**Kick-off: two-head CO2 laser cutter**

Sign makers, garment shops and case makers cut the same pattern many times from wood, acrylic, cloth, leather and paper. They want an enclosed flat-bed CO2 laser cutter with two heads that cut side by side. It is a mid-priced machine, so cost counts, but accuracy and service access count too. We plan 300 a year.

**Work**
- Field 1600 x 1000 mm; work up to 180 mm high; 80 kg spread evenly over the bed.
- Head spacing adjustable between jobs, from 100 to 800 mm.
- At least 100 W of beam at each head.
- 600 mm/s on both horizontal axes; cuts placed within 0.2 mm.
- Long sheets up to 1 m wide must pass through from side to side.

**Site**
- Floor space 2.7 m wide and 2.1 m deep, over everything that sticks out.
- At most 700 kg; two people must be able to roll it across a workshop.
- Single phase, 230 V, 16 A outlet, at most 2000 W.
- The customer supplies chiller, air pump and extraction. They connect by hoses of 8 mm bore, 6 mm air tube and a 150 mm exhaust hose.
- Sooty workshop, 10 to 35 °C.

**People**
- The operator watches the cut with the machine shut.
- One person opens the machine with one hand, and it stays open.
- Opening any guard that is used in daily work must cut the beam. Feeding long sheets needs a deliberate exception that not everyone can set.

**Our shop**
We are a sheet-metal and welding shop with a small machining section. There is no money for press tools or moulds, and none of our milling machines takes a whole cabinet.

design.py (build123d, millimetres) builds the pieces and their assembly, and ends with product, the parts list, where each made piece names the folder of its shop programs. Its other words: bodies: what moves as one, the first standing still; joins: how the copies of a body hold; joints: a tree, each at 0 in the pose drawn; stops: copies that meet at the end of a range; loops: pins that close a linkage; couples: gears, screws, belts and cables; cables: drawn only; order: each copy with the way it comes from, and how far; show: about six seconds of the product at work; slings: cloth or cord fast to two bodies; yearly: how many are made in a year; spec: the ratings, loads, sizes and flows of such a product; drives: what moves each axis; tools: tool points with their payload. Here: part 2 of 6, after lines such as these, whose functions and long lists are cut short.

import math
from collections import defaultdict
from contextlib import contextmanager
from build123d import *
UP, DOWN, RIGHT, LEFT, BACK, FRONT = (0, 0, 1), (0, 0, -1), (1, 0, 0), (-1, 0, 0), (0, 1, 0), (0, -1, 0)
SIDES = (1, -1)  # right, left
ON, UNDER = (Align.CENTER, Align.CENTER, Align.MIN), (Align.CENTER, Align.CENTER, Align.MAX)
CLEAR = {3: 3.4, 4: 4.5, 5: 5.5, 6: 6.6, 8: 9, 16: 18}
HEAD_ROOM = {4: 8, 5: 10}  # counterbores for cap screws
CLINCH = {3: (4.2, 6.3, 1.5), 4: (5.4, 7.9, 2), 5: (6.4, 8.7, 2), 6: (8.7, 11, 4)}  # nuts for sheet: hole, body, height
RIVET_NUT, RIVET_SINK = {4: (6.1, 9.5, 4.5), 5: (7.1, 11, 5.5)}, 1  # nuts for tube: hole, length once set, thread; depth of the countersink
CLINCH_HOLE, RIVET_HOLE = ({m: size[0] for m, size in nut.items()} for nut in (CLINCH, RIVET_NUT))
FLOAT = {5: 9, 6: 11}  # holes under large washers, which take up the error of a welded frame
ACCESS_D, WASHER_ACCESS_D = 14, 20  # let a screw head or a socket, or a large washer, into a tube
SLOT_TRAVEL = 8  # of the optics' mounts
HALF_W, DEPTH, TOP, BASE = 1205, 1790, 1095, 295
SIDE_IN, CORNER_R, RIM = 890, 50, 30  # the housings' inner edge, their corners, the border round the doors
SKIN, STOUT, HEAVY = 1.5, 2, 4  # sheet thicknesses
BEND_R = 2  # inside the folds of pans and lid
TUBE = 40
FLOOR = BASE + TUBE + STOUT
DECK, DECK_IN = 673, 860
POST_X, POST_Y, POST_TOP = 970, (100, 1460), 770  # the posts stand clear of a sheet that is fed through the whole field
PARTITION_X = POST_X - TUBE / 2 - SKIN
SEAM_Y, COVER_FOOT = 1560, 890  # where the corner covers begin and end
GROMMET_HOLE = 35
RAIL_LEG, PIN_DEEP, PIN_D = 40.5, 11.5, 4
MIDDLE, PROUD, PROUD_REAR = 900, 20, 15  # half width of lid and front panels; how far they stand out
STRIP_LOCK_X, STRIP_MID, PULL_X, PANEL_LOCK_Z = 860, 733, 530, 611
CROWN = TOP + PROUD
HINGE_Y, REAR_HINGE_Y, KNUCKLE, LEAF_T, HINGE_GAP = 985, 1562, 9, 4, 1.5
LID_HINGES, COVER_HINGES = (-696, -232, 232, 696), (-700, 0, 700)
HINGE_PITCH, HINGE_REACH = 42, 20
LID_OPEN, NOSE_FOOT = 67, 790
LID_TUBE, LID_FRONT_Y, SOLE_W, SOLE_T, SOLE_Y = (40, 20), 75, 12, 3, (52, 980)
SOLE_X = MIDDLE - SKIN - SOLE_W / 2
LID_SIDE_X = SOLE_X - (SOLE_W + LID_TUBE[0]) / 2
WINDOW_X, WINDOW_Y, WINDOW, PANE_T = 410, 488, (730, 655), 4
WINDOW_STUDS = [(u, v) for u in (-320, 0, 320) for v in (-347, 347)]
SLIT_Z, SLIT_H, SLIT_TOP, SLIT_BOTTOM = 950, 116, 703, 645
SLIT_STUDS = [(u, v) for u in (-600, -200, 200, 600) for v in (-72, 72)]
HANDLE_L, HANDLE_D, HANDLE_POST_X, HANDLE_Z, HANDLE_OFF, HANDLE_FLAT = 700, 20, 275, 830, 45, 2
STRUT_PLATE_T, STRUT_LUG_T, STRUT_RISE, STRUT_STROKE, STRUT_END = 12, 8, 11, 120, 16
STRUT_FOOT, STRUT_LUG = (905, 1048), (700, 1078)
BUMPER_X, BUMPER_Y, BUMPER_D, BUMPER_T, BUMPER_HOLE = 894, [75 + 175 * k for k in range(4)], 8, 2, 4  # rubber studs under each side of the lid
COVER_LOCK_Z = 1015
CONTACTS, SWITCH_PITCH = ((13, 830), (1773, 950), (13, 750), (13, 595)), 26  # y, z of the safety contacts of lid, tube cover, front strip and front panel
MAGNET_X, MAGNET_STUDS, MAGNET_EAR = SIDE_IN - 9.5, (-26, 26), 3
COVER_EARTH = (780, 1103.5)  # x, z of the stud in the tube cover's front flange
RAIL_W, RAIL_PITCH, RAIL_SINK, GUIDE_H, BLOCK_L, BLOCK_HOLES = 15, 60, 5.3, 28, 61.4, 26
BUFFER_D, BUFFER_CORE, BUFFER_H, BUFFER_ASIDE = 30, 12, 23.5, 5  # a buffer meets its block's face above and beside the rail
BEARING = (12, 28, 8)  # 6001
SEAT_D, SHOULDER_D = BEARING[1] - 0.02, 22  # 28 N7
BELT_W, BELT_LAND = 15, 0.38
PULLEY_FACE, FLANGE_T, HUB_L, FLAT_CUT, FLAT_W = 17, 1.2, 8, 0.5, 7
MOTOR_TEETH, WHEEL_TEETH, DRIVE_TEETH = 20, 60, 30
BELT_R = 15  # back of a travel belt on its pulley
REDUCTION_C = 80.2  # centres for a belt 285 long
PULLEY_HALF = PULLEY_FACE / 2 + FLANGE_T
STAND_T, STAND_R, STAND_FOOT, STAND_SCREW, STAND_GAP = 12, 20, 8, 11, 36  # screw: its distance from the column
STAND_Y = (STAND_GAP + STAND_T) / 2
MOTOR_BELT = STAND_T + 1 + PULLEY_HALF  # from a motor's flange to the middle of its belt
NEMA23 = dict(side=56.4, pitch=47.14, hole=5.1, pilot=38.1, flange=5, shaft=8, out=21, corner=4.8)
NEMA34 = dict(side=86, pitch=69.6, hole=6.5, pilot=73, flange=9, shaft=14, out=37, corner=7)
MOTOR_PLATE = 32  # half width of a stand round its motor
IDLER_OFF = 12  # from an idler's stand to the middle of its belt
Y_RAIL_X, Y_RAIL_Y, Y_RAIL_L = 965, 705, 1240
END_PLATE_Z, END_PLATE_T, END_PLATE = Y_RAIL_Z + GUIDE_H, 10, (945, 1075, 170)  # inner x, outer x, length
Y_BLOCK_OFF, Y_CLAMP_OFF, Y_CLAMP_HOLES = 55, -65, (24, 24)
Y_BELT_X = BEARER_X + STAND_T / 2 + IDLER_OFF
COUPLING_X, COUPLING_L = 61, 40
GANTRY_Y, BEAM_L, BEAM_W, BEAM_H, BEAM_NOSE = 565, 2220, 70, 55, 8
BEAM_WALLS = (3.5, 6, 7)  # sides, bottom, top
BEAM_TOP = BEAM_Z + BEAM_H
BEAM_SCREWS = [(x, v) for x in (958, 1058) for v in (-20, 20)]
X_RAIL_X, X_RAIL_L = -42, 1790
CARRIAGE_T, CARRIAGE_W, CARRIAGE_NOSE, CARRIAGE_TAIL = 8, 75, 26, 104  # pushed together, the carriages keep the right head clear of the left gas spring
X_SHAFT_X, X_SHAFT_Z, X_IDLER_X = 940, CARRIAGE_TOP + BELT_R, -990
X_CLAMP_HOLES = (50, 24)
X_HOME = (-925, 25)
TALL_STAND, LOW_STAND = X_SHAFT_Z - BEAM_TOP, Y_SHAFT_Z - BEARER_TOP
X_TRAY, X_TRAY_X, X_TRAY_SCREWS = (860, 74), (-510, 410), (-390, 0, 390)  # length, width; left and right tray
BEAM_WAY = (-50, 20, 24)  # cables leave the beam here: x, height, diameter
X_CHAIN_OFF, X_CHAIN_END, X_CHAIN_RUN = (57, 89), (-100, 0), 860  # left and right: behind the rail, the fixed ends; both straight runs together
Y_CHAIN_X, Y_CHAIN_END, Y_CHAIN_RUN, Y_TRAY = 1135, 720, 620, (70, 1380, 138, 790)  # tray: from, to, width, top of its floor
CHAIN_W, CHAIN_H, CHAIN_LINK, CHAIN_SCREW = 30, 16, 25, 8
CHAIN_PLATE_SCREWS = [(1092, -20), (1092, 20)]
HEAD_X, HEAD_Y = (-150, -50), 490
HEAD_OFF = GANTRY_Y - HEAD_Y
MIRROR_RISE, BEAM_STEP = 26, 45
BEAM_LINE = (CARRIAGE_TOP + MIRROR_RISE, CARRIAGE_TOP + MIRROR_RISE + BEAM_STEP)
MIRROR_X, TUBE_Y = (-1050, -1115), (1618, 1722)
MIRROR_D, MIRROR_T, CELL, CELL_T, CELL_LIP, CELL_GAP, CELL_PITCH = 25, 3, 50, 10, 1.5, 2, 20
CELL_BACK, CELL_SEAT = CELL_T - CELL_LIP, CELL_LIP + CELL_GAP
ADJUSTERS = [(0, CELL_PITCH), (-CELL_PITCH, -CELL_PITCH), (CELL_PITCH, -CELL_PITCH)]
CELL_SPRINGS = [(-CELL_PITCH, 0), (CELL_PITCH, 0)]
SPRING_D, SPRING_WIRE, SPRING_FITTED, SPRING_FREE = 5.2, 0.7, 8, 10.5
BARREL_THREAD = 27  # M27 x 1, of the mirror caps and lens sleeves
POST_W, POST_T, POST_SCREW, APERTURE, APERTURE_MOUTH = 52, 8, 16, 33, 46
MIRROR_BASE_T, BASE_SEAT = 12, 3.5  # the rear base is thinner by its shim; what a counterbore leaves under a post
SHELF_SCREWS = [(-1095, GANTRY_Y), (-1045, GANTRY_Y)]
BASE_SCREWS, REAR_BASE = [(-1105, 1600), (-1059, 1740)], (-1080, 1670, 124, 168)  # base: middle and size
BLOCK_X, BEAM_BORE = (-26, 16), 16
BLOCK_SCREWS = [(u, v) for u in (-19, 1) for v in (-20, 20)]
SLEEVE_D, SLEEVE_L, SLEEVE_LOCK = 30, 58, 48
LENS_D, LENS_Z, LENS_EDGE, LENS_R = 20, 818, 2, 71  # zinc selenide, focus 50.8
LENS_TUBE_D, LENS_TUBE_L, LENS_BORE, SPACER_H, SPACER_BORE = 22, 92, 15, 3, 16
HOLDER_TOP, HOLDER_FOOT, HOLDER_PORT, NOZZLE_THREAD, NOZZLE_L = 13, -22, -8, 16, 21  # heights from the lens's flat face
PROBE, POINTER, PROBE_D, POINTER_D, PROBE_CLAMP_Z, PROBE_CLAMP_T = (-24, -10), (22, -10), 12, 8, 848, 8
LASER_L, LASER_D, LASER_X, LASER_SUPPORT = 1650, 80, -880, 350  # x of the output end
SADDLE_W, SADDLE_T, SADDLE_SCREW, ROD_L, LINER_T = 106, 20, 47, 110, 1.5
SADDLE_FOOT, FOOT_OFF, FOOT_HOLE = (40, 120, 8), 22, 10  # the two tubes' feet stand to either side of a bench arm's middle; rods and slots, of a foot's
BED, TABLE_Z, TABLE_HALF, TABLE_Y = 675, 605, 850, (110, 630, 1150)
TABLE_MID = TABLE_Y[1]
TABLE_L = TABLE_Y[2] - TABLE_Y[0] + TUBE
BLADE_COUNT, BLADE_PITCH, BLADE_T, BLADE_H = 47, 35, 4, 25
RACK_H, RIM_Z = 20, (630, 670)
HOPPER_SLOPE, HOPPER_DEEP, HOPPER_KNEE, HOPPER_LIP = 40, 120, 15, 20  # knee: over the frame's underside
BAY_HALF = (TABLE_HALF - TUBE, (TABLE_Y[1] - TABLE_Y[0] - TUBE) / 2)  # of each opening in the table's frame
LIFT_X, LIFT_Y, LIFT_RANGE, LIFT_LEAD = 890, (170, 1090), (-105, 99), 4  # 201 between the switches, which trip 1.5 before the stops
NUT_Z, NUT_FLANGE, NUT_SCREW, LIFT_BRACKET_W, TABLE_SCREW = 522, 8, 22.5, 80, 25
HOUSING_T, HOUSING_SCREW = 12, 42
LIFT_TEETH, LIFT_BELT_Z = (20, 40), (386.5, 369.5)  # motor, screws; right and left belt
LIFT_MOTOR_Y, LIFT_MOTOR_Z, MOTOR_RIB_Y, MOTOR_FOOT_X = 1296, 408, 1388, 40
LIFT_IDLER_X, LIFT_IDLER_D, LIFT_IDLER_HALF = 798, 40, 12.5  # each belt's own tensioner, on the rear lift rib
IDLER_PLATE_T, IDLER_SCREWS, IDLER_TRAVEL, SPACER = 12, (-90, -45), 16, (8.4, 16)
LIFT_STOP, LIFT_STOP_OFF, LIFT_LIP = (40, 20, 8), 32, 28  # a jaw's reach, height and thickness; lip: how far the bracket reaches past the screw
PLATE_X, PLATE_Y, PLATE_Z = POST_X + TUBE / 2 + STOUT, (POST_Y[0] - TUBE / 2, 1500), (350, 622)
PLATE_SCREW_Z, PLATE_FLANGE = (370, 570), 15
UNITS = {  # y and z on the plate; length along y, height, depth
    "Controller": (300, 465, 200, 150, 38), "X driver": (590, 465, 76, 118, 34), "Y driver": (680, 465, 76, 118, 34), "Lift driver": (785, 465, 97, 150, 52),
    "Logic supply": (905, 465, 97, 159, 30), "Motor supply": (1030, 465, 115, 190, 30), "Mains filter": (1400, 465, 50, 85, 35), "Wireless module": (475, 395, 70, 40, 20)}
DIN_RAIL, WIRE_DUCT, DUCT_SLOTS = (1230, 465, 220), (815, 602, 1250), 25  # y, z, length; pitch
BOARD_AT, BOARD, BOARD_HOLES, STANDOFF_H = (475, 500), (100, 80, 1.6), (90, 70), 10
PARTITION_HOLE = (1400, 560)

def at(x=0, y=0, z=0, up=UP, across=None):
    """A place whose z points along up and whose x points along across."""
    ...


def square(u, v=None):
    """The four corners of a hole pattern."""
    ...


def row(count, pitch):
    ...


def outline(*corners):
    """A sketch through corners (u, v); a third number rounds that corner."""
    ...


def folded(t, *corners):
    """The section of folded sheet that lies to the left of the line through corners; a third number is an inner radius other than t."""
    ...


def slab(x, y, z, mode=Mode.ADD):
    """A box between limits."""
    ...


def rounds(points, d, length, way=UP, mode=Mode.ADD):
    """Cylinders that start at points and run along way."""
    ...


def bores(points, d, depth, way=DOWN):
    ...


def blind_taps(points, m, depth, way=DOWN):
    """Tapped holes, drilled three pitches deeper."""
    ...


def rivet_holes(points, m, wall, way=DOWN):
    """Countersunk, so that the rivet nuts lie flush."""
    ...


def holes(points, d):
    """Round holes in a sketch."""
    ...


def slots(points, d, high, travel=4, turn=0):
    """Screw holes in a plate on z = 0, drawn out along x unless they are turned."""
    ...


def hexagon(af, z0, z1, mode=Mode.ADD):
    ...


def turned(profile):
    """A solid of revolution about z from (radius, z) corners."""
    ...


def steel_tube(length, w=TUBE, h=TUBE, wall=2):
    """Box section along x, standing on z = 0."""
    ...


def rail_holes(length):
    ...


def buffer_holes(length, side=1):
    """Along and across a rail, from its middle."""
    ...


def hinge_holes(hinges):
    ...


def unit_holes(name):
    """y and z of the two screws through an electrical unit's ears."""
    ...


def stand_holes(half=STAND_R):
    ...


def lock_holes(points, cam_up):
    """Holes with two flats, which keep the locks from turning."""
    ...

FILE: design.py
def make_lid_cheek():
    rear, front, high, low = HINGE_Y - HINGE_GAP - SKIN, SKIN - PROUD, CROWN - SKIN, NOSE_FOOT + SKIN
    with BuildPart() as cheek:
        with BuildSketch(Plane.YZ):
            add(outline((rear, TOP + BUMPER_T), (rear, high, BEND_R), (front, high, CORNER_R + PROUD - SKIN), (front, low, BEND_R), (-1, low), (-1, TOP + BUMPER_T, CORNER_R)))
        extrude(amount=SKIN / 2, both=True)
    return cheek.part


def make_lid_sole():  # closes the lid's underside between rib and cheek, and carries the bumpers; along x, which is the lid's y
    with BuildPart() as sole:
        Box(SOLE_Y[1] - SOLE_Y[0], SOLE_W, SOLE_T)
        bores([(y - sum(SOLE_Y) / 2, SOLE_X - BUMPER_X, SOLE_T / 2) for y in BUMPER_Y], BUMPER_HOLE, SOLE_T)
    return sole.part


LID_REAR_Y = HINGE_Y - HINGE_GAP - SKIN - LID_TUBE[0] / 2


def make_lid_rib():
    return steel_tube(LID_REAR_Y - LID_FRONT_Y - LID_TUBE[0], *LID_TUBE, wall=1.5)


def make_lid_front_bar():
    return steel_tube(2 * LID_SIDE_X + LID_TUBE[0], *LID_TUBE, wall=1.5)


def make_lid_hinge_bar():
    with BuildPart() as bar:
        add(steel_tube(2 * LID_SIDE_X + LID_TUBE[0], *LID_TUBE))
        screws = [(x, HINGE_Y - HINGE_REACH - LID_REAR_Y, LID_TUBE[1]) for x in hinge_holes(LID_HINGES)]
        bores(screws, CLEAR[5], LID_TUBE[1])
        bores([(x, y, 0) for x, y, _ in screws], ACCESS_D, LID_TUBE[1] / 2, UP)
    return bar.part


def make_strut_lug():
    high = CROWN - SKIN - LID_TUBE[1] - STRUT_LUG[1]
    with BuildPart() as lug:
        with BuildSketch(Plane.YZ):
            add(outline((-30, high), (-14, -14, 10), (14, -14, 10), (30, high)))
            holes([(0, 0)], 8)
        extrude(amount=STRUT_LUG_T / 2, both=True)
    return lug.part


def make_handle_backing():  # spreads the pull on the handle over the lid's nose
    with BuildPart() as plate:
        with BuildSketch():
            RectangleRounded(2 * HANDLE_POST_X + 70, 50, 5)
            holes([(s * HANDLE_POST_X, 0) for s in SIDES], CLEAR[6])
        extrude(amount=HEAVY)
    return plate.part


def make_top_window():  # the holes leave room for the acrylic to grow
    with BuildPart() as pane:
        with BuildSketch():
            RectangleRounded(WINDOW[0] + 24, WINDOW[1] + 66, 20)
            holes(WINDOW_STUDS, 7)
        extrude(amount=PANE_T)
    return pane.part


def make_slit_window():
    with BuildPart() as pane:
        with BuildSketch():
            RectangleRounded(2 * SLIT_TOP + 24, SLIT_H + 54, 10)
            holes(SLIT_STUDS, 7)
        extrude(amount=PANE_T)
    return pane.part


def make_handle_bar():  # along z; its flats face +x
    r, half = HANDLE_D / 2, HANDLE_L / 2
    with BuildPart() as bar:
        add(turned([(0, -half), (r - 1, -half), (r, 1 - half), (r, half - 1), (r - 1, half), (0, half)]))
        for s in SIDES:
            slab((r - HANDLE_FLAT, r), (-r, r), (s * HANDLE_POST_X - 8, s * HANDLE_POST_X + 8), Mode.SUBTRACT)
        blind_taps([(r - HANDLE_FLAT, 0, s * HANDLE_POST_X) for s in SIDES], 6, 10, LEFT)
    return bar.part


HANDLE_POST_L = HANDLE_OFF - HANDLE_D / 2 + HANDLE_FLAT
HANDLE_POST_PROFILE = [(CLEAR[6] / 2, 0), (10, 0), (10, 4), (6, 8), (6, HANDLE_POST_L), (CLEAR[6] / 2, HANDLE_POST_L)]


def make_handle_post():
    return turned(HANDLE_POST_PROFILE)


def make_tube_cover():
    front, rear = REAR_HINGE_Y + HINGE_GAP, DEPTH + PROUD_REAR
    with BuildPart() as cover:
        with BuildSketch(Plane.YZ):
            add(folded(SKIN, (rear, COVER_FOOT), (rear, CROWN, CORNER_R + PROUD_REAR - SKIN), (front, CROWN), (front, TOP + 0.5)))
        extrude(amount=MIDDLE, both=True)
        bores([(x, REAR_HINGE_Y + HINGE_REACH, CROWN) for x in hinge_holes(COVER_HINGES)], CLINCH_HOLE[5], SKIN)
        bores([(COVER_EARTH[0], front, COVER_EARTH[1])], 4, SKIN, BACK)
        bores([(MAGNET_X, rear, CONTACTS[1][1] + v) for v in MAGNET_STUDS], 4, SKIN, FRONT)
        extrude(Plane.XZ.offset(-rear) * lock_holes([(s * STRIP_LOCK_X, COVER_LOCK_Z) for s in SIDES], False), amount=SKIN, mode=Mode.SUBTRACT)
    return cover.part


def make_cover_cheek():
    front, rear, high = REAR_HINGE_Y + HINGE_GAP + SKIN, DEPTH + PROUD_REAR - SKIN, CROWN - SKIN
    with BuildPart() as cheek:
        with BuildSketch(Plane.YZ):
            add(outline((front, TOP), (DEPTH + 1, TOP, CORNER_R), (DEPTH + 1, COVER_FOOT), (rear, COVER_FOOT), (rear, high, CORNER_R + PROUD_REAR - SKIN), (front, high, SKIN)))
        extrude(amount=SKIN / 2, both=True)
    return cheek.part


# ---------------------------------------------------------------- drives: stands have their shaft along z and their foot at -y

def stand_outline(high):
    foot, top = STAND_R + 2 * STAND_SCREW - 2, STAND_FOOT - high
    with BuildSketch() as shape:
        add(outline((-foot, -high), (foot, -high), (foot, top), (STAND_R, top, 5.5), (STAND_R, 0), (-STAND_R, 0), (-STAND_R, top, 5.5), (-foot, top)))
        Circle(STAND_R)
    return shape.sketch


def bearing_seat(thick=STAND_T):
    """A 6001 goes in from the top, on to a shoulder that touches its outer ring only."""
    bores([(0, 0, thick)], SEAT_D, BEARING[2])
    bores([(0, 0, thick)], SHOULDER_D, thick)
    with Locations((0, 0, thick)):
        Cone(SEAT_D / 2, SEAT_D / 2 + 0.4, 0.4, align=UNDER, mode=Mode.SUBTRACT)


def foot_holes(xs, high):
    bores([(x, -high, STAND_T / 2) for x in xs], CLEAR[5], STAND_FOOT, BACK)


def motor_slots(centre, turn):
    """A 57 mm motor slides in these: 4 inward to take its belt, 2 outward to tighten it."""
    with Locations(Vector(centre) - Vector(centre).normalized()):
        SlotCenterToCenter(6, NEMA23["pilot"] + 0.4, rotation=turn, mode=Mode.SUBTRACT)
        with Locations(*square(NEMA23["pitch"])):
            SlotCenterToCenter(6, CLEAR[5], rotation=turn, mode=Mode.SUBTRACT)


def bearing_stand(high):
    with BuildPart() as stand:
        extrude(stand_outline(high), amount=STAND_T)
        bearing_seat()
        foot_holes(stand_holes(), high)
    return stand.part


def make_tall_stand():
    return bearing_stand(TALL_STAND)


def make_low_stand():
    return bearing_stand(LOW_STAND)


def make_y_motor_stand():
    w, foot, top, head = MOTOR_PLATE, MOTOR_PLATE + 2 * STAND_SCREW - 2, STAND_FOOT - TALL_STAND, REDUCTION_C + MOTOR_PLATE
    with BuildPart() as stand:
        with BuildSketch():
            add(outline((-foot, -TALL_STAND), (foot, -TALL_STAND), (foot, top), (w, top, 5.5), (w, head, 6), (-w, head, 6), (-w, top, 5.5), (-foot, top)))
            motor_slots((0, REDUCTION_C), 90)
        extrude(amount=STAND_T)
        bearing_seat()
        foot_holes(stand_holes(MOTOR_PLATE), TALL_STAND)
    return stand.part


X_STAND_FEET = (-STAND_R - STAND_SCREW, REDUCTION_C + MOTOR_PLATE + STAND_SCREW)


def make_x_motor_stand():
    w, top, far = MOTOR_PLATE, STAND_FOOT - TALL_STAND, REDUCTION_C + MOTOR_PLATE
    first, last = X_STAND_FEET[0] - STAND_SCREW + 2, X_STAND_FEET[1] + STAND_SCREW - 2
    with BuildPart() as stand:
        with BuildSketch():
            add(outline((first, -TALL_STAND), (last, -TALL_STAND), (last, top), (far, top, 5.5), (far, w, 6), (-STAND_R, w, 15), (-STAND_R, top, 5.5), (first, top)))
            motor_slots((REDUCTION_C, 0), 0)
        extrude(amount=STAND_T)
        bearing_seat()
        foot_holes(X_STAND_FEET, TALL_STAND)
    return stand.part


def idler_stand(high):
    """The axle slides toward -x in a slot; a jack screw from +x pushes it."""
    with BuildPart() as stand:
        with BuildSketch():
            add(stand_outline(high))
            SlotCenterToCenter(10, 8.4, mode=Mode.SUBTRACT)
        extrude(amount=STAND_T)
        bores([(STAND_R, 0, STAND_T / 2)], 4, STAND_R, LEFT)
        foot_holes(stand_holes(), high)
    return stand.part


def make_x_idler_stand():
    return idler_stand(TALL_STAND)


def make_y_idler_stand():
    return idler_stand(LOW_STAND)


def shaft(steps, flats):
    """Along z: steps are (diameter, from, to); each flat (diameter, middle) faces +x and takes a set screw."""
    profile = [(d / 2, z) for d, a, b in steps for z in (a, b)]
    (r0, z0), (r1, z1) = profile[0], profile[-1]
    with BuildPart() as part:
        add(turned([(0, z0), (r0 - 0.5, z0), (r0, z0 + 0.5), *profile[1:-1], (r1, z1 - 0.5), (r1 - 0.5, z1), (0, z1)]))
        for d, z in flats:
            slab((d / 2 - FLAT_CUT, d), (-d, d), (z - FLAT_W / 2, z + FLAT_W / 2), Mode.SUBTRACT)
    return part.part


HUB_MID = PULLEY_HALF + HUB_L / 2
WHEEL_OFF = MOTOR_BELT - STAND_T - STAND_GAP / 2  # the Y wheel from the middle of its shaft
X_WHEEL_OFF = STAND_GAP / 2 + MOTOR_BELT
HALF_SHAFT_L = round(Y_BELT_X + PULLEY_HALF + HUB_L + 1 - COUPLING_X - 0.5)
COLLAR = (14, -STAND_GAP / 2, STAND_GAP / 2)  # lies between two bearings
CENTRE_STEPS, CENTRE_FLATS = [(12, 0.5 - COUPLING_X, COLLAR[1]), COLLAR, (12, COLLAR[2], COUPLING_X - 0.5)], [(14, WHEEL_OFF + HUB_MID)]
HALF_STEPS, HALF_FLATS = [(12, 0, HALF_SHAFT_L)], [(12, Y_BELT_X + HUB_MID - COUPLING_X - 0.5)]
X_STEPS, X_FLATS = [(12, COLLAR[1] - 9, COLLAR[1]), COLLAR, (12, COLLAR[2], 60)], [(14, -HUB_MID), (12, X_WHEEL_OFF + HUB_MID)]


def make_centre_shaft():
    return shaft(CENTRE_STEPS, CENTRE_FLATS)


def make_half_shaft():
    return shaft(HALF_STEPS, HALF_FLATS)


def make_x_shaft():
    return shaft(X_STEPS, X_FLATS)


def make_end_plate():  # x = 0 over the rail; the left one is the same plate turned round, so it has holes for the clamp at both ends
    inner, outer, length = END_PLATE
    with BuildPart() as plate:
        with BuildSketch():
            with Locations(((inner + outer) / 2 - Y_RAIL_X, 0)):
                RectangleRounded(outer - inner, length, 5)
            holes([(u, e * Y_BLOCK_OFF + v) for e in SIDES for u, v in square(BLOCK_HOLES)], CLEAR[4])
            holes([(Y_BELT_X - Y_RAIL_X + u, e * Y_CLAMP_OFF + v) for e in SIDES for u, v in square(*Y_CLAMP_HOLES)], CLEAR[4])
            holes([(x - Y_RAIL_X, v) for x, v in BEAM_SCREWS], CLEAR[5])
        extrude(amount=END_PLATE_T)
        bores([(x - Y_RAIL_X, v, 0) for x, v in BEAM_SCREWS], HEAD_ROOM[5], 5.5, UP)
    return plate.part


def beam_section():
    side, bottom, top = BEAM_WALLS
    w = BEAM_W / 2
    with BuildSketch() as section:
        add(outline((-w, 0, 1), (w, 0, 1), (w, BEAM_H, 1), (-w, BEAM_H, BEAM_NOSE)))
        add(outline((side - w, bottom, 2), (w - side, bottom, 2), (w - side, BEAM_H - top, 2), (side - w, BEAM_H - top, BEAM_NOSE - side)), mode=Mode.SUBTRACT)
    return section.sketch


X_IDLER_Y = IDLER_OFF + STAND_T / 2
BEAM_TAPS = {  # x, y on the beam's top
    "front stand": [(X_SHAFT_X + u, -STAND_Y) for u in stand_holes()], "motor stand": [(X_SHAFT_X + u, STAND_Y) for u in X_STAND_FEET],
    "idler stand": [(X_IDLER_X + u, X_IDLER_Y) for u in stand_holes()], "mirror shelf": [(x, y - GANTRY_Y) for x, y in SHELF_SCREWS], "chain plate": CHAIN_PLATE_SCREWS}
TRAY_NUTS = [(x + u, BEAM_W / 2, BEAM_H / 2) for x in X_TRAY_X for u in X_TRAY_SCREWS]


def make_gantry_beam():
    side, bottom, top = BEAM_WALLS
    with BuildPart() as beam:
        with BuildSketch(Plane.YZ):
            add(beam_section())
        extrude(amount=BEAM_L / 2, both=True)
        bores([(X_RAIL_X + x, 0, BEAM_H) for x in rail_holes(X_RAIL_L)], 4, top)
        bores([(X_RAIL_X + x, y, BEAM_H) for x, y in buffer_holes(X_RAIL_L, -1)], 6, top)
        bores([(x, y, BEAM_H) for points in BEAM_TAPS.values() for x, y in points], 5, top + 2)
        bores([(*X_HOME, BEAM_H)], 8, top + 2)
        bores([(BEAM_WAY[0], BEAM_W / 2, BEAM_WAY[1])], BEAM_WAY[2], side, FRONT)
        bores([(s * x, v, 0) for s in SIDES for x, v in BEAM_SCREWS], 5, bottom, UP)
        rivet_holes(TRAY_NUTS, 4, side, FRONT)
    return beam.part


def make_x_chain_tray():  # takes a chain at either end
    length, wide = X_TRAY
    with BuildPart() as channel:
        with BuildSketch(Plane.YZ):
            add(folded(STOUT, (0, 38), (0, 0), (wide, 0), (wide, 16)))
        extrude(amount=length / 2, both=True)
        bores([(x, 0, BEAM_H / 2) for x in X_TRAY_SCREWS], CLEAR[4], STOUT, BACK)
        bores([(end - x, off - BEAM_W / 2 + v, STOUT) for end, x, off in zip(X_CHAIN_END, X_TRAY_X, X_CHAIN_OFF) for v in row(2, 2 * CHAIN_SCREW)], CLINCH_HOLE[3], STOUT)
    return channel.part


def make_chain_plate():  # takes the Y chain's moving end
    with BuildPart() as plate:
        with BuildSketch():
            add(outline((1080, -30, 4), (Y_CHAIN_X + 20, -30, 4), (Y_CHAIN_X + 20, 30, 4), (1080, 30, 4)))
            holes(CHAIN_PLATE_SCREWS, CLEAR[5])
            holes([(Y_CHAIN_X + u, 0) for u in row(2, 2 * CHAIN_SCREW)], 3)
        extrude(amount=HEAVY)
    return plate.part


# ---------------------------------------------------------------- heads, about the lens axis

def make_carriage():
    w, shoulder, rear = CARRIAGE_W / 2, HEAD_OFF + X_HOME[1] + 7, HEAD_OFF + CARRIAGE_TAIL  # the shoulder passes over the home switch
    with BuildPart() as plate:
        with BuildSketch():
            add(outline((-28, -CARRIAGE_NOSE, 4), (20, -CARRIAGE_NOSE, 4), (20, 30, 8), (w, 50, 8), (w, shoulder, 4), (12, shoulder, 6), (12, rear, 4),
                        (-12, rear, 4), (-12, shoulder, 6), (-w, shoulder, 4), (-w, 50, 8), (-28, 30, 8)))
            holes([(0, 0)], BARREL_THREAD)
            holes(BLOCK_SCREWS + [(u, HEAD_OFF + v) for u, v in square(BLOCK_HOLES)], CLEAR[4])
            holes([(u, HEAD_OFF + v) for u, v in square(*X_CLAMP_HOLES)], 4)
            holes([(0, HEAD_OFF + off + v) for off in X_CHAIN_OFF for v in row(2, 2 * CHAIN_SCREW)], 3)
        extrude(amount=CARRIAGE_T)
        bores([(u, HEAD_OFF + v, CARRIAGE_T) for u, v in square(BLOCK_HOLES)], HEAD_ROOM[4], 4.5)
    return plate.part


def make_mirror_block():  # the origin is where the beam meets the mirror
    left, right = BLOCK_X
    slope, slant = -CELL_SEAT * math.sqrt(2), -CELL_SEAT / math.sqrt(2)  # x + z on the slanted face; its middle
    with BuildPart() as block:
        with BuildSketch(Plane.XZ):
            add(outline((left, -MIRROR_RISE), (right, -MIRROR_RISE), (right, slope - right), (slope - right, right), (left, right)))
        extrude(amount=CELL / 2, both=True)
        bores([(left, 0, 0)], BEAM_BORE, right - left, RIGHT)
        bores([(0, 0, -MIRROR_RISE)], BEAM_BORE, right - left, UP)
        blind_taps([(u, v, -MIRROR_RISE) for u, v in BLOCK_SCREWS], 4, 9.5, UP)
        blind_taps([(slant, u, slant) for u, _ in CELL_SPRINGS], 3, 6.5, (-1, 0, -1))
    return block.part


def make_head_riser():  # lifts the right head's mirror over the left head
    left, right = BLOCK_X
    with BuildPart() as riser:
        with BuildSketch():
            with Locations(((left + right) / 2, 0)):
                RectangleRounded(right - left, CELL, 2)
            holes([(0, 0)], BEAM_BORE)
            holes(BLOCK_SCREWS, CLEAR[4])
        extrude(amount=BEAM_STEP)
    return riser.part


def make_mirror_plate():  # the origin is the middle of the mirror's face, and +z lies behind it
    with BuildPart() as plate:
        with BuildSketch(Plane.XY.offset(-CELL_LIP)):
            RectangleRounded(CELL, CELL, 4)
            holes([(0, 0)], MIRROR_D - 3)
            holes(ADJUSTERS, 4)
            holes(CELL_SPRINGS, CLEAR[3] + 0.2)
        extrude(amount=CELL_T)
        bores([(0, 0, CELL_BACK)], BARREL_THREAD - 1, CELL_BACK)
        bores([(0, 0, CELL_BACK)], BARREL_THREAD, 6)
    return plate.part


CAP_PROFILE = [(0, MIRROR_T), (11.5, MIRROR_T), (11.5, 4), (12.8, 4), (13.5, 4.7), (13.5, 8), (12.7, 8), (12.7, 10), (14, 10), (14, 14.5), (13.5, 15), (0, 15)]


def make_mirror_cap():  # M27 x 1, knurled
    return turned(CAP_PROFILE)


def mirror_post(line):
    high = line - BEAM_TOP - MIRROR_BASE_T
    with BuildPart() as post:
        with BuildSketch(Plane.XY.offset(-CELL_SEAT - POST_T)):
            add(outline((-POST_W / 2, -high), (POST_W / 2, -high), (POST_W / 2, POST_W / 2, 5), (-POST_W / 2, POST_W / 2, 5)))
            holes([(0, 0)], APERTURE)
            holes(CELL_SPRINGS, 3)
        extrude(amount=POST_T)
        bores([(0, 0, -CELL_SEAT - POST_T)], APERTURE_MOUTH, POST_T / 2, UP)  # passes a beam of 12 at 45 degrees
        blind_taps([(s * POST_SCREW, -high, -CELL_SEAT - POST_T / 2) for s in SIDES], 4, 10, BACK)
    return post.part


def make_low_mirror_post():
    return mirror_post(BEAM_LINE[0])


def make_high_mirror_post():
    return mirror_post(BEAM_LINE[1])


def mirror_place(k, rear):
    """Beam k turns from -x to -y behind the bulkhead, and from -y to +x on the gantry."""
    way = 1 if rear else -1
    return at(MIRROR_X[k], TUBE_Y[k] if rear else HEAD_Y, BEAM_LINE[k], up=(-1, way, 0), across=(-way, -1, 0))


def post_screws(rear):
    return [tuple((mirror_place(k, rear) * Pos(s * POST_SCREW, 0, -CELL_SEAT - POST_T / 2)).position)[:2] for k in (0, 1) for s in SIDES]


def mirror_base(shape, thick, screws, rear):
    """Slots let it slide along the beam that comes in, which moves the outgoing beam sideways."""
    with BuildPart() as base:
        with BuildSketch():
            add(shape)
            holes(post_screws(rear), CLEAR[4])
        extrude(amount=thick)
        slots(screws, CLEAR[5], thick, SLOT_TRAVEL, 0 if rear else 90)
        bores([(x, y, 0) for x, y in post_screws(rear)], HEAD_ROOM[4], thick - BASE_SEAT, UP)
    return base.part


def make_gantry_mirror_base():
    shape = outline((-1140, 468, 6), (-1018, 468, 6), (-1018, 525, 6), (-1034, 540, 8), (-1034, 578, 6), (-1108, 578, 6), (-1140, 525, 6))
    return mirror_base(shape, MIRROR_BASE_T, SHELF_SCREWS, False)


def rear_base_outline():
    with BuildSketch() as shape:
        with Locations(REAR_BASE[:2]):
            RectangleRounded(*REAR_BASE[2:], 8)
    return shape.sketch


def make_rear_mirror_base():
    return mirror_base(rear_base_outline(), MIRROR_BASE_T - HEAVY, BASE_SCREWS, True)


def make_mirror_shim():  # picked from 2 to 6 thick, until the rear mirrors stand as high as the gantry's
    with BuildPart() as shim:
        with BuildSketch():
            add(rear_base_outline())
            holes(BASE_SCREWS, CLEAR[5])
        extrude(amount=HEAVY)
    return shim.part


SLEEVE_PROFILE = [(11.05, -SLEEVE_L), (14.5, -SLEEVE_L), (SLEEVE_D / 2, 0.5 - SLEEVE_L), (SLEEVE_D / 2, 0), (12.7, 0), (12.7, 2), (13.5, 2), (13.5, 6.8), (12.8, 7.5), (11.05, 7.5)]


def make_lens_sleeve():  # M27 x 1 into the carriage
    with BuildPart() as sleeve:
        add(turned(SLEEVE_PROFILE))
        bores([(0, -SLEEVE_D / 2, -SLEEVE_LOCK)], 4, SLEEVE_D / 2, BACK)
    return sleeve.part


LENS_TUBE_PROFILE = [(LENS_BORE / 2, 0), (10.3, 0), (11, 0.7), (11, 8), (10.2, 8), (10.2, 10), (11, 10), (11, LENS_TUBE_L - 0.5), (10.5, LENS_TUBE_L), (LENS_BORE / 2, LENS_TUBE_L)]


def make_lens_tube():  # M22 x 1 at its foot
    return turned(LENS_TUBE_PROFILE)


SPACER_PROFILE = [(SPACER_BORE / 2, 0), (LENS_D / 2 - 0.1, 0), (LENS_D / 2 - 0.1, SPACER_H), (SPACER_BORE / 2, SPACER_H)]


def make_lens_spacer():
    return turned(SPACER_PROFILE)


HOLDER_PROFILE = [(NOZZLE_THREAD / 2, HOLDER_FOOT), (14, HOLDER_FOOT), (15, HOLDER_FOOT + 1), (15, HOLDER_TOP - 1), (14, HOLDER_TOP), (11, HOLDER_TOP), (11, 4.5), (10.5, 4.5), (10.5, 2.5),
                  (10.1, 2.5), (10.1, 0), (7.5, 0), (7.5, HOLDER_FOOT + 9), (NOZZLE_THREAD / 2, HOLDER_FOOT + 9)]


def make_lens_holder():  # seats a 20 mm lens; M22 x 1 above, M16 x 1 below, M5 for the air
    with BuildPart() as holder:
        add(turned(HOLDER_PROFILE))
        bores([(15, 0, HOLDER_PORT)], 5, 15, LEFT)
    return holder.part


NOZZLE_PROFILE = [(1.5, -NOZZLE_L), (3, -NOZZLE_L), (10, -4), (11, -4), (11, 0), (7.2, 0), (7.2, 2), (8, 2), (8, 6.3), (7.3, 7),
                  (5.75, 7), (5.75, -4), (4.25, -4.9), (4.25, -11.8), (2.75, -12.7), (2.75, -18.6), (1.5, -19.35)]


def make_nozzle():  # drilled in steps that clear the cone of light from the whole lens
    return turned(NOZZLE_PROFILE)


PROBE_CLAMP_SCREWS = [((0, 0), LENS_TUBE_D, BACK), (PROBE, PROBE_D, LEFT), (POINTER, POINTER_D, RIGHT)]
CLAMP_WALL = 5


def make_probe_clamp():
    r = LENS_TUBE_D / 2 + CLAMP_WALL
    left, right, front = PROBE[0] - PROBE_D / 2 - CLAMP_WALL, POINTER[0] + POINTER_D / 2 + CLAMP_WALL, PROBE[1] - PROBE_D / 2 - CLAMP_WALL
    with BuildPart() as clamp:
        with BuildSketch():
            add(outline((left, front, 6), (right, front, 6), (right, 0, 6), (10, r, 10), (-10, r, 10), (left, 0, 6)))
            for centre, d, _ in PROBE_CLAMP_SCREWS:
                holes([centre], d + 0.1)
        extrude(amount=PROBE_CLAMP_T)
        for (x, y), d, way in PROBE_CLAMP_SCREWS:
            bores([(x, y, PROBE_CLAMP_T / 2)], 4, d / 2 + CLAMP_WALL, way)
    return clamp.part


def make_mirror_spring():
    with BuildPart() as spring:
        Cylinder(SPRING_D / 2, SPRING_FITTED, align=ON)
        Cylinder(SPRING_D / 2 - SPRING_WIRE, SPRING_FITTED, align=ON, mode=Mode.SUBTRACT)
    return spring.part


# ---------------------------------------------------------------- tube supports, about the tube's axis

SADDLE_R = LASER_D / 2 + LINER_T
SADDLE_GAP, SADDLE_EAR, SADDLE_CROWN = 6, 30, SADDLE_R + 6


def make_tube_saddle():  # two make a clamp; the lower one is set for height between nuts on two rods
    w = SADDLE_W / 2
    half = [(w, SADDLE_GAP), (w, SADDLE_EAR), (w - 13, SADDLE_EAR, 6), (w - 29, SADDLE_CROWN, 12)]
    with BuildPart() as saddle:
        with BuildSketch():
            add(outline(*half, *[(-u, *rest) for u, *rest in half[::-1]]))
            holes([(0, 0)], 2 * SADDLE_R)
        extrude(amount=SADDLE_T / 2, both=True)
        bores([(s * SADDLE_SCREW, SADDLE_GAP, 0) for s in SIDES], CLEAR[5], SADDLE_EAR, BACK)
    return saddle.part


def make_saddle_foot():  # carries the rods, and slides across the tube
    with BuildPart() as foot:
        with BuildSketch():
            RectangleRounded(*SADDLE_FOOT[:2], 4)
            holes([(FOOT_HOLE, s * SADDLE_SCREW) for s in SIDES], 5)
        extrude(amount=SADDLE_FOOT[2])
        slots([(-FOOT_HOLE, s * SADDLE_SCREW) for s in SIDES], 6, SADDLE_FOOT[2], SLOT_TRAVEL, 90)
    return foot.part


def make_saddle_riser():  # under the rear tube's feet; along x, which is the machine's y
    with BuildPart() as riser:
        add(steel_tube(SADDLE_FOOT[1]))
        rivet_holes([(s * SADDLE_SCREW, FOOT_HOLE, TUBE) for s in SIDES], 5, 2)
    return riser.part


# ---------------------------------------------------------------- table and lift

def make_table_side():
    with BuildPart() as tube:
        add(steel_tube(TABLE_L))
        screws = [(y + v - TABLE_MID, 0, TUBE) for y in LIFT_Y for v in row(2, 2 * TABLE_SCREW)]
        bores(screws, FLOAT[6], TUBE)
        bores(screws, WASHER_ACCESS_D, TUBE / 2)
    return tube.part


def make_table_bar():
    return steel_tube(2 * (TABLE_HALF - TUBE))


def make_blade_rack():
    half = TABLE_HALF - TUBE + 8
    with BuildPart() as rack:
        with BuildSketch(Plane.XZ):
            add(outline((-half, 0), (half, 0), (half, RACK_H), (-half, RACK_H)))
            with Locations(*[(x, BED - BLADE_H - TABLE_Z - TUBE) for x in row(BLADE_COUNT, BLADE_PITCH)]):
                Rectangle(BLADE_T + 0.4, RACK_H, align=(Align.CENTER, Align.MIN), mode=Mode.SUBTRACT)
        extrude(amount=STOUT / 2, both=True)
    return rack.part

def rim(length):
    with BuildPart() as strip:
        with BuildSketch(Plane.XZ):
            Rectangle(length, RIM_Z[1] - RIM_Z[0], align=(Align.CENTER, Align.MIN))
        extrude(amount=STOUT / 2, both=True)
    return strip.part


def make_side_rim():
    return rim(TABLE_L)


def make_end_rim():
    return rim(2 * (TABLE_HALF + STOUT))


def blade_section():
    w = BLADE_T / 2
    return outline((-w, 0, 0.5), (w, 0, 0.5), (w, BLADE_H - 7), (0.5, BLADE_H), (-0.5, BLADE_H), (-w, BLADE_H - 7))


def make_blade():
    with BuildPart() as blade:
        with BuildSketch(Plane.YZ):
            add(blade_section())
        extrude(amount=TABLE_L / 2 - 1, both=True)
    return blade.part


def hopper_side(half):
    """One of a funnel's four sides: its lip lies on a tube's face at y = 0, and it falls toward +y from z = 0, between two mitres."""
    slope = math.radians(HOPPER_SLOPE)
    start, length, end = 4, HOPPER_DEEP / math.sin(slope), half - 4.5
    with BuildPart() as side:
        with BuildSketch(Plane.YZ):
            add(folded(SKIN, (0, HOPPER_LIP), (0, 0), (length * math.cos(slope), -HOPPER_DEEP)))
        extrude(amount=end, both=True)
        with BuildSketch(Plane.XY.rotated((-HOPPER_SLOPE, 0, 0))):
            for s in SIDES:
                corners = [(s * end, start), (s * end, 2 * length), (s * (end - (2 * length - start) * math.cos(slope)), 2 * length)]
                add(outline(*corners[::s]))
        extrude(amount=SKIN, mode=Mode.SUBTRACT)
    return side.part


def make_hopper():  # each funnel is open below, 1330 x 190
    return hopper_side(BAY_HALF[0])


def make_hopper_end():
    return hopper_side(BAY_HALF[1])


def make_lift_bracket():  # about the screw, standing on the nut's flange
    web, high = TABLE_HALF - HEAVY - LIFT_X, TABLE_Z - NUT_Z
    with BuildPart() as bracket:
        with BuildSketch(Plane.XZ):
            add(folded(HEAVY, (web - TUBE, high - HEAVY), (web, high - HEAVY), (web, 0), (LIFT_LIP, 0)))
        extrude(amount=LIFT_BRACKET_W / 2, both=True)
        bores([(0, 0, HEAVY)], 31, HEAVY)
        bores([(0, s * NUT_SCREW, HEAVY) for s in SIDES], CLEAR[5], HEAVY)
        bores([(TABLE_HALF - TUBE / 2 - LIFT_X, s * TABLE_SCREW, high) for s in SIDES], CLINCH_HOLE[6], HEAVY)
    return bracket.part


def make_lift_stop():  # from floor to deck, with a jaw over and under a lift bracket; x = 0 is the partition
    (reach, high, thick), spine = LIFT_STOP, LIFT_X + LIFT_LIP + 5 - PARTITION_X
    jaws = (NUT_Z + LIFT_RANGE[0] - high, NUT_Z + HEAVY + LIFT_RANGE[1])
    edge = [corner for z in jaws for corner in ((spine, z, 3), (-reach, z), (-reach, z + high), (spine, z + high, 3))]
    with BuildPart() as stop:
        with BuildSketch(Plane.XZ):
            add(outline((0, DECK - STOUT), (spine, DECK - STOUT), *edge[::-1], (spine, FLOOR + 12, 3), (-1.5 * reach, FLOOR + 12), (-1.5 * reach, FLOOR), (0, FLOOR)))
        extrude(amount=thick / 2, both=True)
    return stop.part


def make_lift_shim():  # picked to fill the gap under the deck; with it out, a lift screw goes in freely, or rises far enough to pass a belt under its foot
    with BuildPart() as shim:
        with BuildSketch():
            RectangleRounded(2 * HOUSING_SCREW + 20, 20, 5)
            holes([(s * HOUSING_SCREW, 0) for s in SIDES], CLEAR[5])
        extrude(amount=HEAVY)
    return shim.part


def make_lift_bearing_housing():  # floats until its screw runs freely in its nut, and is then clamped
    with BuildPart() as housing:
        with BuildSketch():
            w = HOUSING_SCREW + 8
            add(outline((-w, -10, 6), (0, -22, 40), (w, -10, 6), (w, 10, 6), (0, 22, 40), (-w, 10, 6)))
            holes([(s * HOUSING_SCREW, 0) for s in SIDES], FLOAT[5])
        extrude(amount=HOUSING_T)
        bearing_seat(HOUSING_T)
    return housing.part


def make_lift_motor_bracket():  # about the motor's shaft
    high, web, foot = LIFT_MOTOR_Z - FLOOR, 56, MOTOR_RIB_Y - LIFT_MOTOR_Y
    with BuildPart() as bracket:
        with BuildSketch(Plane.YZ):
            add(folded(HEAVY, (-52, high - HEAVY), (web, high - HEAVY), (web, 0), (foot + 20, 0)))
        extrude(amount=55, both=True)
        bores([(0, 0, high)], NEMA34["pilot"] + 0.4, HEAVY)
        bores([(u, v, high) for u, v in square(NEMA34["pitch"])], CLEAR[6], HEAVY)
        with BuildSketch():
            with Locations(*[(s * MOTOR_FOOT_X, foot) for s in SIDES]):
                SlotCenterToCenter(10, CLEAR[5], rotation=90)
        extrude(amount=HEAVY, mode=Mode.SUBTRACT)
    return bracket.part


def make_idler_plate():  # about the idler's axle; it is pushed outward to tighten a lift belt
    first = IDLER_SCREWS[0] - IDLER_TRAVEL / 2 - 16
    with BuildPart() as plate:
        with BuildSketch():
            add(outline((first, -20, 5), (18, -20, 5), (18, 20, 5), (first, 20, 5)))
            holes([(0, 0)], 8)
        extrude(amount=IDLER_PLATE_T)
        slots([(u, 0) for u in IDLER_SCREWS], FLOAT[5], IDLER_PLATE_T, IDLER_TRAVEL)
    return plate.part


# ---------------------------------------------------------------- electrics

def rail_screws():
    return [(DIN_RAIL[0] + u, DIN_RAIL[1]) for u in row(2, DIN_RAIL[2] - 20)]


def duct_screws():
    return [(WIRE_DUCT[0] + u, WIRE_DUCT[1]) for u in row(3, WIRE_DUCT[2] / 2 - 50)]


EARTH_STUD = (1410, 375)
PLATE_NUTS = [p for name in UNITS for p in unit_holes(name)] + rail_screws() + duct_screws()


def make_electrical_plate():  # its flanges lie between the posts
    (low, high), (front, rear), relief = PLATE_Z, PLATE_Y, 3 * STOUT
    with BuildPart() as plate:
        with BuildSketch(Plane.XZ.offset(-POST_Y[0] - TUBE)):
            add(folded(STOUT, (-PLATE_FLANGE, low), (0, low), (0, high), (-PLATE_FLANGE, high)))
        extrude(amount=POST_Y[0] - POST_Y[1] + 2 * TUBE)
        with BuildSketch(Plane.YZ):
            add(outline((front, low + relief, 5), (rear, low + relief, 5), (rear, high - relief, 5), (front, high - relief, 5)))
        extrude(amount=-STOUT)
        for points, d in (([(y, z) for y in POST_Y for z in PLATE_SCREW_Z], CLEAR[5]), (PLATE_NUTS, CLINCH_HOLE[4]), ([EARTH_STUD], 4), ([PARTITION_HOLE], GROMMET_HOLE),
                          ([(BOARD_AT[0] + u, BOARD_AT[1] + v) for u, v in square(*BOARD_HOLES)], CLINCH_HOLE[3])):
            bores([(0, y, z) for y, z in points], d, STOUT, LEFT)
    return plate.part


def make_interlock_board():
    with BuildPart() as board:
        with BuildSketch():
            Rectangle(*BOARD[:2])
            holes(square(*BOARD_HOLES), 3.2)
        extrude(amount=BOARD[2])
    return board.part


# ---------------------------------------------------------------- bought parts, to their catalogue sizes

CAP_HEAD = {3: (5.5, 2.5), 4: (7, 3), 5: (8.5, 4), 6: (10, 5), 8: (13, 6)}  # head, key
NUT_SIZE = {3: (5.5, 2.4), 4: (7, 3.2), 5: (8, 4.7), 6: (10, 5.2), 8: (13, 6.8), 16: (24, 14.8)}  # across flats, height


def shank(m, length):
    tip = min(0.12 * m, 0.6)
    return [(m / 2, 0), (m / 2, tip - length), (m / 2 - tip, -length), (0, -length)]


def make_cap_screw(m, length):
    d, key = CAP_HEAD[m]
    with BuildPart() as screw:
        add(turned([(0, m), (0.45 * d, m), (d / 2, 0.9 * m), (d / 2, 0), *shank(m, length)]))
        hexagon(key, 0.45 * m, m, Mode.SUBTRACT)
    return screw.part


def make_button_screw(m, length):
    with BuildPart() as screw:
        add(turned([(0, 0.55 * m), (0.39 * m, 0.55 * m), (0.86 * m, 0.22 * m), (0.95 * m, 0.08 * m), (0.95 * m, 0), *shank(m, length)]))
        hexagon(0.6 * m, 0.2 * m, m, Mode.SUBTRACT)
    return screw.part


def make_sunk_screw(length):  # M5
    with BuildPart() as screw:
        add(turned([(0, 0), (5.6, 0), (2.5, -3.1), *shank(5, length)[1:]]))
        hexagon(3, -2.2, 0, Mode.SUBTRACT)
    return screw.part


def make_set_screw(length):  # M4
    with BuildPart() as screw:
        add(turned([(0, 0), *shank(4, length)]))
        hexagon(2, -2, 0, Mode.SUBTRACT)
    return screw.part


def make_nut(m, af=None, high=None):
    with BuildPart() as nut:
        hexagon(af or NUT_SIZE[m][0], 0, high or NUT_SIZE[m][1])
        Hole(m / 2)
    return nut.part


LOCK_NUT = {5: (7.5, 6.2), 8: (11.8, 9.2)}  # the collar round the nylon insert; overall height


def make_lock_nut(m):
    collar, high = LOCK_NUT[m]
    with BuildPart() as nut:
        hexagon(NUT_SIZE[m][0], 0, NUT_SIZE[m][1])
        Cylinder(collar / 2, high, align=ON)
        Hole(m / 2)
    return nut.part


def make_ring(bore, outside, high):  # a washer or a spacer
    return turned([(bore / 2, 0), (outside / 2, 0), (outside / 2, high), (bore / 2, high)])


def make_rod():  # M5
    return turned([(0, 0), (1.9, 0), (2.5, -0.6), *shank(5, ROD_L)[1:]])


def make_flange_nut():  # M4
    with BuildPart() as nut:
        Cylinder(6, 1, align=ON)
        hexagon(7, 1, 4.6)
        Hole(2)
    return nut.part


def make_clinch_nut(m):
    hole, body, high = CLINCH[m]
    return turned([(m / 2, -0.9), (hole / 2, -0.9), (hole / 2, 0), (body / 2, 0), (body / 2, high), (m / 2, high)])


def make_rivet_nut(m):
    hole, length, thread = RIVET_NUT[m]
    r, neck = hole / 2, m / 2 + 0.3
    return turned([(m / 2, -length), (r, -length), (r, -RIVET_SINK), (r + RIVET_SINK, 0), (neck, 0), (neck, thread - length), (m / 2, thread - length)])


STUD_L = 12


def make_clinch_stud():  # M4
    return turned([(0, 0), (2, 0), (2, STUD_L - 0.48), (1.52, STUD_L), (0, STUD_L)])


def make_door_pin():  # its knurled collar bites into the sheet; the flush head is left off
    r = PIN_D / 2
    return turned([(0, 0), (r + 0.045, 0), (r + 0.045, SKIN), (r, SKIN), (r, STUD_L - 1), (r - 0.6, STUD_L), (0, STUD_L)])


def make_toothed_washer():  # M4
    with BuildPart() as washer:
        with BuildSketch():
            Circle(4)
            holes([(0, 0)], 4.3)
            with PolarLocations(4, 8):
                Rectangle(2, 1, mode=Mode.SUBTRACT)
        extrude(amount=0.5)
    return washer.part


def make_ring_lug():  # M4; its barrel points to +x
    with BuildPart() as lug:
        with BuildSketch():
            Circle(4.3)
            Rectangle(8, 4, align=(Align.MIN, Align.CENTER))
            holes([(0, 0)], 4.3)
        extrude(amount=0.8)
        rounds([(7, 0, 2.2)], 4.4, 9, RIGHT)
    return lug.part


def make_standoff():  # M3, self-clinching
    r, high = CLINCH_HOLE[3] / 2, STOUT + STANDOFF_H
    return turned([(1.5, 0), (r, 0), (r, high), (1.5, high)])


def knurled_screw(length, d, high):
    with BuildPart() as screw:
        add(turned([(0, high), (d / 2 - 0.5, high), (d / 2, high - 0.5), (d / 2, 0), *shank(4, length)]))
        with PolarLocations(d / 2 + 0.2, 12):
            Cylinder(0.6, high, align=ON, mode=Mode.SUBTRACT)
    return screw.part


ADJUSTER_L, THUMB_L = 19, 12


def make_adjuster():
    return knurled_screw(ADJUSTER_L, 10, 7)


def make_thumb_screw():
    return knurled_screw(THUMB_L, 12, 5)


def make_inner_ring():
    return turned([(BEARING[0] / 2, 0), (8.55, 0), (8.55, BEARING[2]), (BEARING[0] / 2, BEARING[2])])


def make_outer_ring():  # with both seals, which keep out soot
    r, w = BEARING[1] / 2, BEARING[2]
    return turned([(8.6, 0.3), (11.4, 0.3), (11.4, 0), (r, 0), (r, w), (11.4, w), (11.4, w - 0.3), (8.6, w - 0.3)])


def rail_section(play=0):
    w, n, h = RAIL_W / 2 + play, 5.5 + play, RAIL_W
    half = [(w, -play), (w, 0.45 * h), (n, 0.58 * h), (n, 0.68 * h), (w, 0.8 * h), (w, 0.95 * h + play), (w - 0.05 * h, h + play)]
    return outline(*half, *[(-u, v) for u, v in half[::-1]])


def make_rail(length):
    with BuildPart() as rail:
        with BuildSketch(Plane.YZ):
            add(rail_section())
        extrude(amount=length / 2, both=True)
        with Locations(*[(x, 0, RAIL_W) for x in rail_holes(length)]):
            CounterBoreHole(CLEAR[4] / 2, 3.75, RAIL_SINK)
    return rail.part


def make_guide_block():
    with BuildPart() as block:
        slab((-19.7, 19.7), (-17, 17), (4.3, GUIDE_H))
        slab((-BLOCK_L / 2, BLOCK_L / 2), (-16.5, 16.5), (4.3, GUIDE_H - 1.2))  # end caps with their seals
        rounds([(BLOCK_L / 2, 0, 22)], 5, 4, RIGHT)  # grease nipple
        with BuildSketch(Plane.YZ):
            add(rail_section(0.02))
        extrude(amount=BLOCK_L, both=True, mode=Mode.SUBTRACT)
        bores([(u, v, GUIDE_H) for u, v in square(BLOCK_HOLES)], 4, 5)
    return block.part


def make_buffer():
    return turned([(BUFFER_CORE / 2, 0.5), (BUFFER_D / 2, 0.5, 1.5), (BUFFER_D / 2, BUFFER_H - 0.5, 1.5), (BUFFER_CORE / 2, BUFFER_H - 0.5)])


def make_buffer_sleeve():
    return turned([(CLEAR[6] / 2, 0), (BUFFER_CORE / 2, 0), (BUFFER_CORE / 2, BUFFER_H), (CLEAR[6] / 2, BUFFER_H)])


def make_motor(size, length):
    s, r = size["side"], size["corner"]
    with BuildPart() as motor:
        Box(s, s, length, align=UNDER)
        chamfer(motor.edges().filter_by(Axis.Z), s / 14)
        for u, v in square(size["pitch"]):  # room for the screws' heads
            slab((u - math.copysign(r, u), 2 * u), (v - math.copysign(r, v), 2 * v), (-length, -size["flange"]), Mode.SUBTRACT)
        Cylinder(size["pilot"] / 2, 1.6, align=ON)
        bores([(u, v, 0) for u, v in square(size["pitch"])], size["hole"], size["flange"])
        slab((-6, 6), (-s / 2 - 5, 0), (4 - length, 14 - length))  # lead outlet
        bores([(0, 0, 1.6)], size["shaft"] + 0.2, length - 4)
    return motor.part


def make_motor_shaft(size, length):
    d = size["shaft"]
    with BuildPart() as rotor:
        rounds([(0, 0, 6 - length)], d, length - 6 + size["out"])
        slab((d / 2 - FLAT_CUT, d), (-d, d), (3, size["out"]), Mode.SUBTRACT)
    return rotor.part


def pitch_radius(teeth, pitch=3):
    return teeth * pitch / (2 * math.pi)


def toothed_wheel(teeth, pitch, face):
    """Teeth between two flanges, about z = 0."""
    r, deep = pitch_radius(teeth, pitch) - BELT_LAND * pitch / 3, 0.42 * pitch
    with BuildPart() as wheel:
        with BuildSketch(Plane.XY.offset(-face / 2)):
            Circle(r)
            with PolarLocations(r, teeth):
                Trapezoid(0.75 * pitch, 2 * deep, 84, rotation=90, mode=Mode.SUBTRACT)
        extrude(amount=face)
        rounds([(0, 0, -face / 2 - FLANGE_T), (0, 0, face / 2)], round(2 * r + 4), FLANGE_T)
    return wheel.part


def hub_d(bore):
    return bore + 9


def make_pulley(teeth, pitch, bore, face=PULLEY_FACE):  # the hub lies toward +z, its set screw along +x
    foot = face / 2 + FLANGE_T
    with BuildPart() as pulley:
        add(toothed_wheel(teeth, pitch, face))
        rounds([(0, 0, foot)], hub_d(bore), HUB_L)
        Hole(bore / 2)
        bores([(0, 0, foot + HUB_L / 2)], 4, bore + 9, RIGHT)
    return pulley.part


def make_idler_wheel():
    with BuildPart() as wheel:
        add(toothed_wheel(DRIVE_TEETH, 3, PULLEY_FACE))
        Hole(5.35)
    return wheel.part


def make_idler_core(half=IDLER_OFF):  # the inner rings of its two bearings, with their spacer
    end = PULLEY_HALF + 0.1
    return turned([(4, -half), (7, -half), (7, -end), (5.3, -end), (5.3, end), (7, end), (7, half), (4, half)])


def make_back_idler():  # smooth, between two flanges
    r, face = LIFT_IDLER_D / 2, PULLEY_FACE / 2
    return turned([(5.35, -PULLEY_HALF), (r + 3, -PULLEY_HALF), (r + 3, -face), (r, -face), (r, face), (r + 3, face), (r + 3, PULLEY_HALF), (5.35, PULLEY_HALF)])


def belt_loop(wheels, grow):
    """The outline round wheels (u, v, pitch radius), listed anticlockwise, at grow outside the pitch line; a wheel on the belt's back has a negative radius."""
    leaves, arrives = [], []
    for (u0, v0, r0), (u1, v1, r1) in zip(wheels, wheels[1:] + wheels[:1]):
        out = math.atan2(v1 - v0, u1 - u0) - math.acos((r0 - r1) / math.hypot(u1 - u0, v1 - v0))
        leaves.append(out)
        arrives.append(out)
    spot = lambda k, a: (wheels[k][0] + (wheels[k][2] + grow) * math.cos(a), wheels[k][1] + (wheels[k][2] + grow) * math.sin(a))
    with BuildSketch() as loop:
        with BuildLine():
            for k, out in enumerate(leaves):
                back = arrives[k - 1]
                wrap = (out - back) % math.copysign(math.tau, wheels[k][2])
                ThreePointArc(spot(k, back), spot(k, back + wrap / 2), spot(k, out))
                Line(spot(k, out), spot((k + 1) % len(wheels), out))
        make_face()
    return loop.sketch


def belt(wheels, pitch=3):
    with BuildPart() as band:
        with BuildSketch():
            add(belt_loop(wheels, (BELT_R - pitch_radius(DRIVE_TEETH)) * pitch / 3))
            add(belt_loop(wheels, -BELT_LAND * pitch / 3), mode=Mode.SUBTRACT)
        extrude(amount=BELT_W / 2, both=True)
    return band.part


def make_travel_belt(centres):
    return belt([(0, 0, pitch_radius(DRIVE_TEETH)), (centres, 0, pitch_radius(DRIVE_TEETH))])


def make_reduction_belt():
    return belt([(0, 0, pitch_radius(WHEEL_TEETH)), (REDUCTION_C, 0, pitch_radius(MOTOR_TEETH))])


def make_lift_belt():  # its idler leads it round the scrap trays, which makes its pitch line 3800 long
    small, large = (pitch_radius(n, 5) for n in LIFT_TEETH)
    back = LIFT_IDLER_D / 2 + (BELT_R - pitch_radius(DRIVE_TEETH)) * 5 / 3
    return belt([(0, 0, small), (LIFT_IDLER_X, LIFT_Y[1] - LIFT_MOTOR_Y, -back), *[(LIFT_X, y - LIFT_MOTOR_Y, large) for y in LIFT_Y]], 5)


CLAMP_T, BELT_T = 6, BELT_R - pitch_radius(DRIVE_TEETH) + BELT_LAND


def make_belt_clamp(pattern, hole):  # its toothed channel lies on z = 0, along x
    with BuildPart() as clamp:
        Box(pattern[0] + 10, pattern[1] + 10, CLAMP_T, align=ON)
        Box(pattern[0] + 10, BELT_W + 0.6, BELT_T, align=ON, mode=Mode.SUBTRACT)
        bores([(u, v, CLAMP_T) for u, v in square(*pattern)], hole, CLAMP_T)
    return clamp.part


def make_coupling():
    with BuildPart() as coupling:
        Cylinder(13, COUPLING_L)
        Hole(6)
        slab((0, 13), (-0.6, 0.6), (-COUPLING_L, COUPLING_L), Mode.SUBTRACT)
        for z in row(4, 9):  # its own screws, across the slit
            rounds([(9, -11, z)], 5.5, 5, BACK)
            rounds([(9, -6, z)], 3, 12, BACK)
    return coupling.part


LIFT_FOOT, LIFT_HEAD, THREAD_FOOT = FLOOR + HOUSING_T, DECK - STOUT - HEAVY - HOUSING_T, 402
LIFT_HUB_Z = (LIFT_BELT_Z[0] - HUB_MID, LIFT_BELT_Z[1] + HUB_MID)


def make_lead_screw():  # Tr20 x 4, standing on its shoulder; its thread is drawn plain
    top, low = LIFT_HEAD - LIFT_FOOT, THREAD_FOOT - LIFT_FOOT
    with BuildPart() as screw:
        add(shaft([(12, -9, 0), (14, 0, low), (20, low, top - 3), (15, top - 3, top), (12, top, top + 9)], []))
        slab((7 - FLAT_CUT, 8), (-7, 7), (LIFT_HUB_Z[0] - LIFT_FOOT - 4, LIFT_HUB_Z[1] - LIFT_FOOT + 4), Mode.SUBTRACT)
    return screw.part


def make_lead_nut():
    with BuildPart() as nut:
        add(turned([(10.04, -NUT_FLANGE), (28, -NUT_FLANGE), (28, 0), (15, 0), (15, 27), (10.04, 27)]))
        bores([(0, s * NUT_SCREW, 0) for s in SIDES], 5, NUT_FLANGE)
    return nut.part


def make_foot_base():
    return turned([(0, 0), (50, 0, 3), (50, 22, 3), (44, 22), (40, 15), (17, 15), (17, 26), (12.05, 26), (12.05, 8), (0, 8)])


def make_foot_stud():
    with BuildPart() as stud:
        add(turned([(0, 8), (12, 8), (12, 27), (8, 27), (8, 164), (7, 165), (0, 165)]))
        hexagon(30, 27, 45)
    return stud.part


CASTOR_H, CASTOR_R, CASTOR_TRAIL, CASTOR_PLATE = 128, 50, 38, 3
